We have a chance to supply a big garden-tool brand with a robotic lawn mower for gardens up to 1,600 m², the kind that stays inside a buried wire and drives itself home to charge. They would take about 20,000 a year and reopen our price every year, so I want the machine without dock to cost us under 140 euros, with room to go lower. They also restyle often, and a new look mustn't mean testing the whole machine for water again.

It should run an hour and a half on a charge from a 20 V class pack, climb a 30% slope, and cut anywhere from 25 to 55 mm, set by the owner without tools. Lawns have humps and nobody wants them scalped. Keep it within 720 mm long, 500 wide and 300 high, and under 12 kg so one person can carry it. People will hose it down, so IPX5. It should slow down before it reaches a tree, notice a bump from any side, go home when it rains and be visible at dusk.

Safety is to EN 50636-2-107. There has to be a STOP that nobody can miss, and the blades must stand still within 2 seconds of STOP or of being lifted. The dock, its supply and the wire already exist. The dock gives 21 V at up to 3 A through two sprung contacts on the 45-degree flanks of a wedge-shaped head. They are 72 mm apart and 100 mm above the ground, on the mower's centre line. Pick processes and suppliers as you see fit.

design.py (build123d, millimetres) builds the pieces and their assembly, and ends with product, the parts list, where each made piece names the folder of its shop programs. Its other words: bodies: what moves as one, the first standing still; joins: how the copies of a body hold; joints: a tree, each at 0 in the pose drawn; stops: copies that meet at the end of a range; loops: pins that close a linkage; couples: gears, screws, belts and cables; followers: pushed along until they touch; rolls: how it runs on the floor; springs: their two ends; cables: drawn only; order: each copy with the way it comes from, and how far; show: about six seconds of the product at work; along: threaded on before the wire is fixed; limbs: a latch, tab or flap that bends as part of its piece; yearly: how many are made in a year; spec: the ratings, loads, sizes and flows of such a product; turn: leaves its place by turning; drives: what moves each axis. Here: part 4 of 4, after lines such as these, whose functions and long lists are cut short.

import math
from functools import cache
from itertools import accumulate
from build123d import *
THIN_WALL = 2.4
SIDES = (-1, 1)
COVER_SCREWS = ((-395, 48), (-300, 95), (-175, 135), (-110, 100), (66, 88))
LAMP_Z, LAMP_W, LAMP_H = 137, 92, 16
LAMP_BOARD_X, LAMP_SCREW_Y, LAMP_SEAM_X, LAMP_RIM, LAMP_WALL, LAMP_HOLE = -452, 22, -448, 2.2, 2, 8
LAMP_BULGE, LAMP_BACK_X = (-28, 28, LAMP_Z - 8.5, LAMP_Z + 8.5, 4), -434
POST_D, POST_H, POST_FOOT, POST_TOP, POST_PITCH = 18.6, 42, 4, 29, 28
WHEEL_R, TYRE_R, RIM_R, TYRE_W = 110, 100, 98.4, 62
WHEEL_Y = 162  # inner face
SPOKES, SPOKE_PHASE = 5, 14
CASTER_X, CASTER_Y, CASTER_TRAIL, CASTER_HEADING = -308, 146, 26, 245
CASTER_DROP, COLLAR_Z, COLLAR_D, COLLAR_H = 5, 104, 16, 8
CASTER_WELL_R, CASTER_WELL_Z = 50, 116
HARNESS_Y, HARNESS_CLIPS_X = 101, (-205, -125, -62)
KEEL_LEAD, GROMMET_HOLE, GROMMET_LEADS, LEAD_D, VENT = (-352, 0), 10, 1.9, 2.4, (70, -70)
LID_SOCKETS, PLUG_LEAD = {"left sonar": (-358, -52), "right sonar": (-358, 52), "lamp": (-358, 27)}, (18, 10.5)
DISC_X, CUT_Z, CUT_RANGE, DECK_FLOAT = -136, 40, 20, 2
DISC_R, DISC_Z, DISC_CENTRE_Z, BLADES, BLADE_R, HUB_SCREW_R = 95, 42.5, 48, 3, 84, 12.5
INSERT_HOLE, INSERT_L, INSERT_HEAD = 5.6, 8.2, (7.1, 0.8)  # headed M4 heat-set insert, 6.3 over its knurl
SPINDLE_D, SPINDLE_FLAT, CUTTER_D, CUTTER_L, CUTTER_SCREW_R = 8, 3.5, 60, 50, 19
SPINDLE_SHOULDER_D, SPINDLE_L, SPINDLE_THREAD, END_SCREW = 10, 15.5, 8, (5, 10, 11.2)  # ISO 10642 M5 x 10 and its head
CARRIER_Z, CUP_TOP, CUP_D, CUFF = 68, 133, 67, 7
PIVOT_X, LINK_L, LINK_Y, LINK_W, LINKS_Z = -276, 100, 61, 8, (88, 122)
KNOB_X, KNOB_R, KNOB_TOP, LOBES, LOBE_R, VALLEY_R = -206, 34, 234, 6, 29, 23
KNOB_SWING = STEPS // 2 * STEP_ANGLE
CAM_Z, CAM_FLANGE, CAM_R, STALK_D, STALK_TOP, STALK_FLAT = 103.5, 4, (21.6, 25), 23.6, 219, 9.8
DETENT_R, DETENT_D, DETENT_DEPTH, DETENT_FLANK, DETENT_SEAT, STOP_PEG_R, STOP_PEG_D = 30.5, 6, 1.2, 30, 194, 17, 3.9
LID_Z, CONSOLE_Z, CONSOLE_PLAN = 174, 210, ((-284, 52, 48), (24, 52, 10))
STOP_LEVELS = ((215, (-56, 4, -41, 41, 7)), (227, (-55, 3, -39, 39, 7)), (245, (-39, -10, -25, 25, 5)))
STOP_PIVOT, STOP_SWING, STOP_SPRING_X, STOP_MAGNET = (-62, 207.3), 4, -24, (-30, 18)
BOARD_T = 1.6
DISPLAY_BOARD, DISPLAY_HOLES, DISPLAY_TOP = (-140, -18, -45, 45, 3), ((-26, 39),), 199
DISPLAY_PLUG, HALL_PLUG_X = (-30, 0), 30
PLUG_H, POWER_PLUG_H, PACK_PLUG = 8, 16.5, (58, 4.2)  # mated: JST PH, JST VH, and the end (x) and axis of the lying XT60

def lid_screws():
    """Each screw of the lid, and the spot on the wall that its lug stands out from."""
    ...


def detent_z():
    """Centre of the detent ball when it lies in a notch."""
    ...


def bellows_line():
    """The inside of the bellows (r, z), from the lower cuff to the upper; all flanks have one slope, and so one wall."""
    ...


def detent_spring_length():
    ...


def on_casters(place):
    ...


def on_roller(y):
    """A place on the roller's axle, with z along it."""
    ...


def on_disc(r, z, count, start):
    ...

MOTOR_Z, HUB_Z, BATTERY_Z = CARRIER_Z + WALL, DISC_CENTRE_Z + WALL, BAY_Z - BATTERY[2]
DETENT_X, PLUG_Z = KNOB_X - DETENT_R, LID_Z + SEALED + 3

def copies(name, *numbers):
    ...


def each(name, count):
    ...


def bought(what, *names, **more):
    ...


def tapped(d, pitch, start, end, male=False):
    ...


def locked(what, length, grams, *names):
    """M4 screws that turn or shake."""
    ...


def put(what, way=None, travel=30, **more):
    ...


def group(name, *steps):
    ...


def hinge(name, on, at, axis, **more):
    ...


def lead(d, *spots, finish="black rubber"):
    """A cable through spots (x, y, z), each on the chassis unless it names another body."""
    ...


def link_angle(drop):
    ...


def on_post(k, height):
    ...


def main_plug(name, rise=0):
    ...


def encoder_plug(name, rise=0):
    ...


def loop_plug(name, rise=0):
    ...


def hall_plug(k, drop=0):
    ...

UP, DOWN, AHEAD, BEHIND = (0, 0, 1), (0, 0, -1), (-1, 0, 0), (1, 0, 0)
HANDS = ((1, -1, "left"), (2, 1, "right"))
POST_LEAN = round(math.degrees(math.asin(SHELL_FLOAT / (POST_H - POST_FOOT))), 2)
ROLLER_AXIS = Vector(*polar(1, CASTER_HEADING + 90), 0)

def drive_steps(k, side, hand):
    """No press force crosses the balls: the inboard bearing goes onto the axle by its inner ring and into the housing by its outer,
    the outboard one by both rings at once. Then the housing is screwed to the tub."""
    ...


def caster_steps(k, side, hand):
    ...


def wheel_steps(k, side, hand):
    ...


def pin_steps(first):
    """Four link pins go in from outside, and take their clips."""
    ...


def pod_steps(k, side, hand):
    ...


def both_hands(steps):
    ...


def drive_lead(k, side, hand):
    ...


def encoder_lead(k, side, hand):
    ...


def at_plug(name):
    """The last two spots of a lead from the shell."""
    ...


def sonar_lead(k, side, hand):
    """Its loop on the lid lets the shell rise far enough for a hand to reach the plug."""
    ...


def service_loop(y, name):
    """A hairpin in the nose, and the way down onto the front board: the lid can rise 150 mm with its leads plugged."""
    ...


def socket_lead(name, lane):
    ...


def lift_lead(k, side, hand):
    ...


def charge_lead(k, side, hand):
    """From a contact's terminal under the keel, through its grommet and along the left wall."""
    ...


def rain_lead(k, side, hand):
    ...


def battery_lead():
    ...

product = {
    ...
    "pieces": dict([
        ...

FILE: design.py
        *bought("headed heat-set insert M4 x 8.2, knurl 6.3 for a 5.6 hole", "Insert", material="brass C360", grams=1.2, threads=[tapped(4, 0.7, (0, 0, 1.2), (0, 0, INSERT_L + INSERT_HEAD[1]))]),
        *bought("ISO 10642 countersunk screw M5 x 10, A2 black, with locking patch DIN 267-28", "Hub end screw", material="stainless steel 304", finish="blackened steel", grams=2.2,
                threads=[tapped(5, 0.8, (0, 0, -3.1), (0, 0, -END_SCREW[1]), True)]),
        *bought("ISO7089 M8", "Wheel washer"),
        *bought("ISO7040 M8", "Wheel nut"),
        *bought("ISO10511 M3", "Electrode nut"),
        *bought("ISO4035 M8x0.5", "Lid socket nut"),
        *bought("ISO4035 M12x1", "Battery socket nut"),
        *bought("ISO7045 M3x10", "Rain electrode", finish="stainless steel"),
        *locked("ISO 7045 pan head screw", 8, 1.7, "Motor screw", "Roller screw"),
        *locked("ISO 7045 pan head screw", 10, 1.9, "Disc screw"),
        *locked("ISO 7045 pan head screw", 12, 2.1, "Stem screw"),
        *locked("ISO 4026 set screw", 5, 0.4, "Collar screw", "Hub set screw"),
        *bought("TAPPING 3.9x13", "Nose screw", "Link cover screw", "Clamp screw", "Housing screw", "Caster screw", "Wheel cover screw", "Bracket screw", "Knob screw", "Socket screw", "Cover screw", "Post screw"),
        *bought("TAPPING 3.9x16", "Lid screw", "Hatch screw", "Guard screw", "Fender screw"),
        *bought("TAPPING 2.9x9.5", "Contact screw", "Board screw", "Display screw", "Pod screw", "Hall screw", "Lamp screw"),
    ]),
    "bodies": {
        "chassis": ["Tub-1"],
        **{
            f"{hand} wheel": [f"{name}-{k}" for name in ("Gearmotor shaft", "Axle", "Circlip", "Wheel hub", "Wheel", "Tyre", "Wheel cover", "Wheel washer", "Wheel nut", "Hub cap")]
            + copies("Bearing inner ring", 2 * k - 1, 2 * k) + copies("Wheel cover screw", *range(SPOKES * (k - 1) + 1, SPOKES * k + 1))
            for k, _, hand in HANDS
        },
        **{f"{hand} caster": [f"{name}-{k}" for name in ("Caster stem", "Collar", "Collar screw", "Stem magnet", "Stem screw", "Roller washer", "Roller end washer", "Roller screw")] for k, _, hand in HANDS},
        **{f"{hand} roller": copies("Roller half", k, k + 2) + copies("Roller bush", k, k + 2) for k, _, hand in HANDS},
        "lower link": ["Deck link-1"],
        "upper link": ["Deck link-2"],
        "deck": ["Motor carrier-1", "Motor ring-1", "Bellows tie-1", "Blade motor-1", "Guard-1", *each("Motor screw", 4), *each("Guard screw", 4), *copies("Link pin", 5, 6, 7, 8), *copies("E-clip", 5, 6, 7, 8)],
        "disc": ["Blade rotor-1", "Disc hub-1", "Hub set screw-1", "Hub end screw-1", "Blade disc-1", *each("Disc screw", BLADES), *each("Insert", BLADES), *each("Blade screw", BLADES)],
        **{f"blade {k}": [f"Blade-{k}"] for k in range(1, BLADES + 1)},
        "knob": ["Knob-1", "Knob cap-1", "Height cam-1", "Cam ring-1", "Knob screw-1"],
        "detent": ["Detent ball-1"],
        "stop key": ["Stop key-1", "Stop magnet-1"],
        "shell": ["Shell-1", "Top cover-1", "Left fender-1", "Right fender-1", "Left pod-1", "Right pod-1", "Headlight lens-1", "Headlight housing-1", "Lamp grommet-1", "Lamp board-1", *each("Lamp screw", 2), *each("Post socket", 4), *each("Socket screw", 8),
                  *each("Bump magnet", 2), *each("Cover screw", 2 * len(COVER_SCREWS)), *each("Fender screw", 4), *each("Pod screw", 4), *each("Sonar sleeve", 2), *each("Ultrasonic transducer", 2)],
    },
    "joins": [
        *[[f"{a}-{k}", f"{b}-{k}", how] for k in (1, 2) for a, b, how in (("Wheel", "Wheel hub", "overmould"), ("Tyre", "Wheel", "overmould"), ("Hub cap", "Wheel cover", "snap"), ("Shaft seal", "Axle housing", "press"), ("Roller washer", "Caster stem", "press"), ("Ultrasonic transducer", "Sonar sleeve", "press"))],
        *[[f"Bearing {ring} ring-{n}", f"{seat}-{(n + 1) // 2}", "press"] for n in range(1, 5) for ring, seat in (("outer", "Axle housing"), ("inner", "Axle"))],
        *[[f"Roller half-{k}", f"Roller half-{k + 2}", "weld"] for k in (1, 2)],
        *[[f"Sonar sleeve-{k}", f"{hand.capitalize()} pod-1", "press"] for k, _, hand in HANDS],
        *[[f"Caster bush-{n}", f"Caster housing-{2 - n % 2}", "press"] for n in range(1, 5)],
        *[[f"Roller bush-{n}", f"Roller half-{n}", "press"] for n in range(1, 5)],
        ["Grommet-1", "Tub-1", "press"],
        *[[name, "Blade disc-1", "press"] for name in each("Insert", BLADES)],  # melted in with a hot tip
        *[[name, "Shell-1", "glue"] for name in each("Bump magnet", 2)],
        *[[name, "Battery hatch-1", "glue"] for name in ("Hatch gasket-1", "Battery pad-1")],
        *[[f"Shell post-{k}", f"Ball stud-{k}", "overmould"] for k in range(1, 5)],
        ["Bellows-1", "Tub-1", "press"],
        ["Bellows ring-1", "Bellows-1", "press"],
        ["Knob cap-1", "Knob-1", "press"],
        ["Headlight housing-1", "Headlight lens-1", "weld"],
        ["Lamp grommet-1", "Headlight housing-1", "press"],
        ["Stop magnet-1", "Stop key-1", "glue"],
        ["Headlight lens-1", "Top cover-1", "glue"],
        ["Display window-1", "Console panel-1", "glue"],
        ["Vent-1", "Lid-1", "press"],
        ["LCD-1", "Display board-1", "solder"],
    ],
    "joints": [
        *[hinge(f"{hand} wheel", "chassis", (0, side * WHEEL_Y, WHEEL_R), (0, -1, 0)) for _, side, hand in HANDS],
        *[hinge(f"{hand} caster", "chassis", (CASTER_X, side * CASTER_Y, CASTER_WELL_Z), UP, type="turn-slide", range={"slide": [-CASTER_DROP, 0], "turn": [-180, 180]}, lifted=True) for _, side, hand in HANDS],
        *[hinge(f"{hand} roller", f"{hand} caster", place.position, -ROLLER_AXIS) for (_, _, hand), place in zip(HANDS, on_casters(on_roller(0)))],
        hinge("knob", "chassis", (KNOB_X, 0, CONSOLE_Z), UP, range=[-KNOB_SWING, KNOB_SWING], holds_by=["Detent ball-1", "Knob-1"]),
        hinge("detent", "chassis", (DETENT_X, 0, detent_z()), UP, type="slide", range=[-DETENT_DEPTH - 0.2, 0]),
        hinge("upper link", "chassis", (PIVOT_X, 0, LINKS_Z[1]), (0, 1, 0), range=[link_angle(-CUT_RANGE - DECK_FLOAT), link_angle(CUT_RANGE + 0.1)]),
        hinge("deck", "upper link", (PIVOT_X + LINK_L, 0, LINKS_Z[1]), (0, 1, 0)),
        hinge("lower link", "chassis", (PIVOT_X, 0, LINKS_Z[0]), (0, 1, 0)),
        hinge("disc", "deck", (DISC_X, 0, HUB_Z), UP),
        *[hinge(f"blade {k + 1}", "disc", place.position, UP) for k, place in enumerate(on_disc(BLADE_R, CUT_Z, BLADES, 180))],
        hinge("stop key", "chassis", (STOP_PIVOT[0], 0, STOP_PIVOT[1]), (0, 1, 0), range=[0, STOP_SWING]),
        hinge("shell", "post 1", on_post(1, POST_H), (0, 1, 0)),
    ],
    "limbs": [
        {"name": f"post {k}", "of": f"Shell post-{k}", "box": [[-9.4, -9.4, POST_FOOT], [9.4, 9.4, POST_H]], "at": on_post(k, POST_FOOT), "axis": [0, 1, 0], "range": [-POST_LEAN, POST_LEAN], "with": [f"Ball stud-{k}"]}
        for k in range(1, 5)
    ],
    "stops": [
        *[{"joint": "knob", "at": end * KNOB_SWING, "between": ["Knob-1", "Lid-1"]} for end in SIDES],
        *[{"joint": "post 1", "at": end * POST_LEAN, "between": ["Shell-1", name]} for end, name in zip(SIDES, ("Lid-1", "Tub-1"))],
        *[{"joint": "stop key", "at": at, "between": ["Stop key-1", "Lid-1"]} for at in (0, STOP_SWING)],
        *[{"joint": f"{hand} caster.slide", "at": at, "between": pair} for k, _, hand in HANDS for at, pair in ((0, [f"Collar-{k}", f"Caster bush-{k}"]), (-CASTER_DROP, [f"Stem magnet-{k}", f"Caster bush-{k + 2}"]))],
    ],
    "loops": [
        {"between": ["lower link", "deck"], "at": [PIVOT_X + LINK_L, 0, LINKS_Z[0]], "axis": [0, 1, 0]},
        *[{"between": [f"post {k}", "shell"], "type": "ball", "at": on_post(k, POST_H), "axis": [0, 1, 0]} for k in (2, 3, 4)],
    ],
    # No gear but a face cam: the deck's weight keeps the finger on the ramp, and a hump in the lawn lifts it off
    "couples": [{"follows": "upper link", "drive": "knob", "ratio": round(link_angle(CUT_RANGE) / KNOB_SWING, 4), "between": ["Deck link-2", "Height cam-1"]}],
    "followers": [{"joint": "detent", "between": ["Detent ball-1", "Knob-1"], "toward": 1}],
    "springs": [
        {"copy": "Detent spring-1", "from": ["chassis", [DETENT_X, 0, DETENT_SEAT]], "to": ["detent", [DETENT_X, 0, DETENT_SEAT + detent_spring_length()]]},
        {"copy": "Stop spring-1", "from": ["chassis", [STOP_SPRING_X, 0, CONSOLE_Z]], "to": ["stop key", [STOP_SPRING_X, 0, STOP_LEVELS[-1][0] - THIN_WALL]]},
        {"copy": "Bellows-1", "from": ["chassis", [DISC_X, 0, bellows_line()[-1][1]]], "to": ["deck", [DISC_X, 0, CUP_TOP - CUFF]]},
    ],
    "rolls": {"along": list(AHEAD), "wheels": [[f"{hand} wheel", f"Tyre-{k}"] for k, _, hand in HANDS]},
    "drives": [
        *[{"joint": f"{hand} wheel", "by": [f"Gearmotor-{k}", f"Gearmotor shaft-{k}"], "rated": 3, "peak": 7, "speed": 270} for k, _, hand in HANDS],
        {"joint": "disc", "by": ["Blade motor-1", "Blade rotor-1"], "rated": 0.25, "peak": 0.7, "speed": 2300 * 6},
    ],
    # Rails
    #   15 to 21 V, 15 A fuse: from the battery, through its socket in the bay and an XT60 plug (cable 1, with its thermistor), to the three bridges on the main board
    #   dock, 21 V 3 A, 5 A fuse: from the two contacts (cables 8, 9) through a diode and the charge switch to the battery
    #   5 V, 1 A: step-down converter, fed by battery or dock, for the motors' Hall sensors, the front board (cable 11) and the display board (cable 12);
    #     the first key or the dock starts it, the controller holds it on, and switched off the mower draws 0.2 mA
    #   11 V, 0.1 A: step-down converter for the gate drivers; it runs only while the STOP latch is set
    #   3.3 V, 0.1 to 0.4 A: a regulator on each of the three large boards
    # Drives; there is no fan. Without the 11 V rail, three transistors at each motor's plug short its windings: the disc stands within 1 s
    #   wheel motors, 1 A, 2.5 A peak: left and right bridge, phases in cables 2 and 3, Hall encoders in 21 and 22
    #   blade motor, 3.3 A, 9 A peak: blade bridge, phases in cable 10 and Hall encoder in 23, both through the bellows
    # Inputs and light
    #   STOP key: its magnet trips a Hall sensor on the display board, as does a lost magnet or a dead sensor; that pulls RUN low (cable 12), clears the latch,
    #     and so cuts and brakes all three drives until they are started anew; a second Hall sensor reports to the controller
    #   sonars (cables 4, 5 to the lid's sockets, then 18, 19), lift sensors (6, 7), front bump sensor (13), headlight (15, then 20) and both wire coils: front board
    #   tail bump sensor (14), rain electrodes (16, 17) and tilt sensor: main board
    "cables": [
        battery_lead(),
        *[route(*hand) for route in (drive_lead, sonar_lead, lift_lead, charge_lead) for hand in HANDS],
        lead(5, (DISC_X + 16, 0, MOTOR_Z + CUTTER_L, "deck"), (DISC_X + 7, 14, 138, "deck"), (DISC_X - 16, 7, 156), (DISC_X - 8, -14, 176), (DISC_X + 18, -10, 189), (-84, 0, 190), (-66, 0, 177), main_plug("blade")),
        lead(5, loop_plug("main"), (-364, 5, 115), (-350, 22, 120), (-336, 52, 112), (-320, 86, 122), (-270, 87, 126), *((x, HARNESS_Y, 111) for x in HARNESS_CLIPS_X), (-40, 104, 135), (-5, 92, 163), (11, 74, 165), main_plug("front")),
        lead(3, (*DISPLAY_PLUG, DISPLAY_TOP - BOARD_T - PLUG_H), (-31, 1, 183), (-42, 10, 171), (-55, 26, 172), (-43, 42, 172), (0, 42, 174), (14, 20, 172), (12, -16, 168), (28, -20, 165), (39, -6, 161), main_plug("display")),
        lead(LEAD_D, hall_plug(2), hall_plug(2, 3), (-376, 2, 141), (-350, -4, 145), *service_loop(-10, "bump")),
        lead(LEAD_D, hall_plug(3), hall_plug(3, 3), (104, 46, 138), (90, 76, 136), (70, 80, 148), (66, 56, 162), (72, 0, 166), (74, -50, 162), (58, -56, 164), (44, -38, 163), main_plug("tail")),
        lead(LEAD_D, *((x, y, z, "shell") for x, y, z in ((LAMP_BOARD_X + BOARD_T + PLUG_H, 0, LAMP_Z), (LAMP_BACK_X + 2, 0, LAMP_Z), (-423, -2, 146), (-412, -10, 169))),
             (-390, -20, 181), (-345, -26, 181), (-316, -12, 183), (-313, 14, 186), *at_plug("lamp")),
        *[rain_lead(*hand) for hand in HANDS],
        *[socket_lead(name, lane) for name, lane in zip(LID_SOCKETS, (-26, 26, 12))],
        *[encoder_lead(*hand) for hand in HANDS],
        lead(3, (DISC_X + 20, 4, MOTOR_Z + CUTTER_L, "deck"), (DISC_X + 10, 18, 138, "deck"), (DISC_X - 15, 13, 158), (DISC_X - 7, -7, 176), (DISC_X + 18, -4, 188), (-84, 6, 190), (-66, 14, 175), encoder_plug("blade")),
    ],
    "order": [
        put("Tub-1"),
        *both_hands(caster_steps),
        put(["Grommet-1", *each("Shell post", 4)], UP, 50),
        put(each("Ball stud", 4), UP, 50),  # they come moulded into their posts
        put(each("Post spacer", 8), UP, 50),
        put(each("Post screw", 8), UP, 50),
        put("Battery socket-1", DOWN, 80),
        put("Battery socket nut-1", UP),
        put(each("Gearmotor", 2) + each("Gearmotor shaft", 2), UP, 70),
        put(each("Motor clamp", 2), UP, 50),
        put(each("Clamp screw", 4), UP, 50),
        *both_hands(drive_steps),
        group(
            "deck",
            put("Motor carrier-1"), put("Motor ring-1", UP, 70), put(["Blade motor-1", "Blade rotor-1"], UP, 90), put(each("Motor screw", 4), DOWN), put("Disc hub-1", DOWN), put("Hub end screw-1", DOWN), put("Hub set screw-1", (0, 1, 0), 15),
            put("Bellows-1", UP), put("Bellows tie-1", in_place="tied"), put(each("Deck link", 2), AHEAD), *pin_steps(5), put(each("Link bracket", 2), AHEAD), *pin_steps(1),
        ),
        put("@deck", DOWN, 160),
        put(each("Bracket screw", 4), DOWN, 60),
        put("Bellows ring-1", UP),
        put("Height cam-1", DOWN, 160, turn={"at": [KNOB_X, 0, CAM_Z], "axis": list(UP), "angle": 180}),
        put("Cam ring-1", UP),
        put("Link cover-1", path=[[0, 0, -15], [0, -24, 0], [0, 0, -80]]),
        put(each("Link cover screw", 4), DOWN),
        put(["Main board-1", "Loop board-1"], UP, 60),
        put(each("Board screw", 8), UP, 60),
        put(["Lid seal-1", "Tower ring-1"], UP),
        group("panel", put("Console panel-1"), put("Display window-1", UP)),
        group("stop key", put("Stop key-1"), put("Stop magnet-1", DOWN)),
        group("display", put("Display board-1"), put("LCD-1", UP)),
        group(
            "lid",
            put("Lid-1"), put(["Vent-1", "Keypad-1", "Stop spring-1", *each("Lid socket seal", 3), *each("Electrode seal", 2)], UP), put(each("Lid socket", 3) + each("Rain electrode", 2), UP),
            put(each("Lid socket nut", 3) + copies("Ring terminal", 3, 4), DOWN), put(each("Electrode nut", 2), DOWN),
            put("@stop key", UP, 50), put("@panel", UP), put("@display", DOWN, 70), put(each("Display screw", 6), DOWN, 70), put(each("Hall board", 4), DOWN, 40), put(each("Hall screw", 8), DOWN, 40),
        ),
        put("@lid", UP, 100),
        put(each("Lid screw", len(lid_screws())), UP, 50),
        put(each("Shell plug", 3), UP),  # they hang on the shell's leads, and are plugged just before it is seated
        put("Detent spring-1", UP),
        put("Detent ball-1", UP),
        put("Knob-1", UP),
        put("Knob screw-1", UP),
        put("Knob cap-1", UP),
        group("nose", put("Charging nose-1"), put(each("Charging contact", 2), UP, 40), put(copies("Ring terminal", 1, 2), UP, 40), put(each("Contact screw", 2), UP, 40)),
        put(["@nose"], DOWN, 60),
        put(each("Nose screw", 4), DOWN),
        put("Guard-1", DOWN),
        put(each("Guard screw", 4), DOWN),
        group("disc", put("Blade disc-1"), put(each("Insert", BLADES), UP), put(each("Blade", BLADES), DOWN), put(each("Blade screw", BLADES), DOWN)),
        put("@disc", DOWN),
        put(each("Disc screw", BLADES), DOWN),
        group("headlight", put("Headlight lens-1"), put("Lamp board-1", BEHIND), put(each("Lamp screw", 2), BEHIND), put("Headlight housing-1", BEHIND), put("Lamp grommet-1", BEHIND)),
        group("top", put("Top cover-1"), put("@headlight", BEHIND, 25)),
        group(
            "shell",
            put("Shell-1"), put(each("Post socket", 4) + each("Bump magnet", 2), DOWN, 150), put(each("Socket screw", 8), DOWN, 150), put(["Left fender-1", "Right fender-1"], UP, 60), put("@top", UP, 140),
            put(each("Cover screw", 2 * len(COVER_SCREWS)) + each("Fender screw", 4), DOWN, 60), *both_hands(pod_steps), put(each("Pod screw", 4), DOWN, 60),
        ),
        put("@shell", UP, 220),
        *both_hands(wheel_steps),
        put("Battery-1", DOWN, 90),
        group("hatch", put("Battery hatch-1"), put(["Battery pad-1", "Hatch gasket-1"], UP)),
        put("@hatch", DOWN),
        put(each("Hatch screw", 4), DOWN),
    ],
    "show": [
        {"move": {"knob": 108}, "seconds": 1},
        {"move": {"disc": 720, "roll": 60, "left caster.turn": 115, "right caster.turn": 115}, "seconds": 1},
        {"light": True, "seconds": 0.3},
        {"move": {"disc": 3600, "roll": 760, "left roller": 940, "right roller": 940}, "seconds": 2.6, "steady": True},
        {"move": {"post 1": POST_LEAN}, "seconds": 0.3},
        {"move": {"post 1": 0, "stop key": STOP_SWING, "disc": 3780}, "seconds": 0.4},
        {"move": {"stop key": 0, "knob": -108}, "seconds": 1},
    ],
    "spec": {"grams": 10500, "size": [640, 454, 263], "volts": 20, "watts": 55, "ip": 5, "run_hours": 1.5},  # IPX5; 20 V is the label of an 18 V pack
}
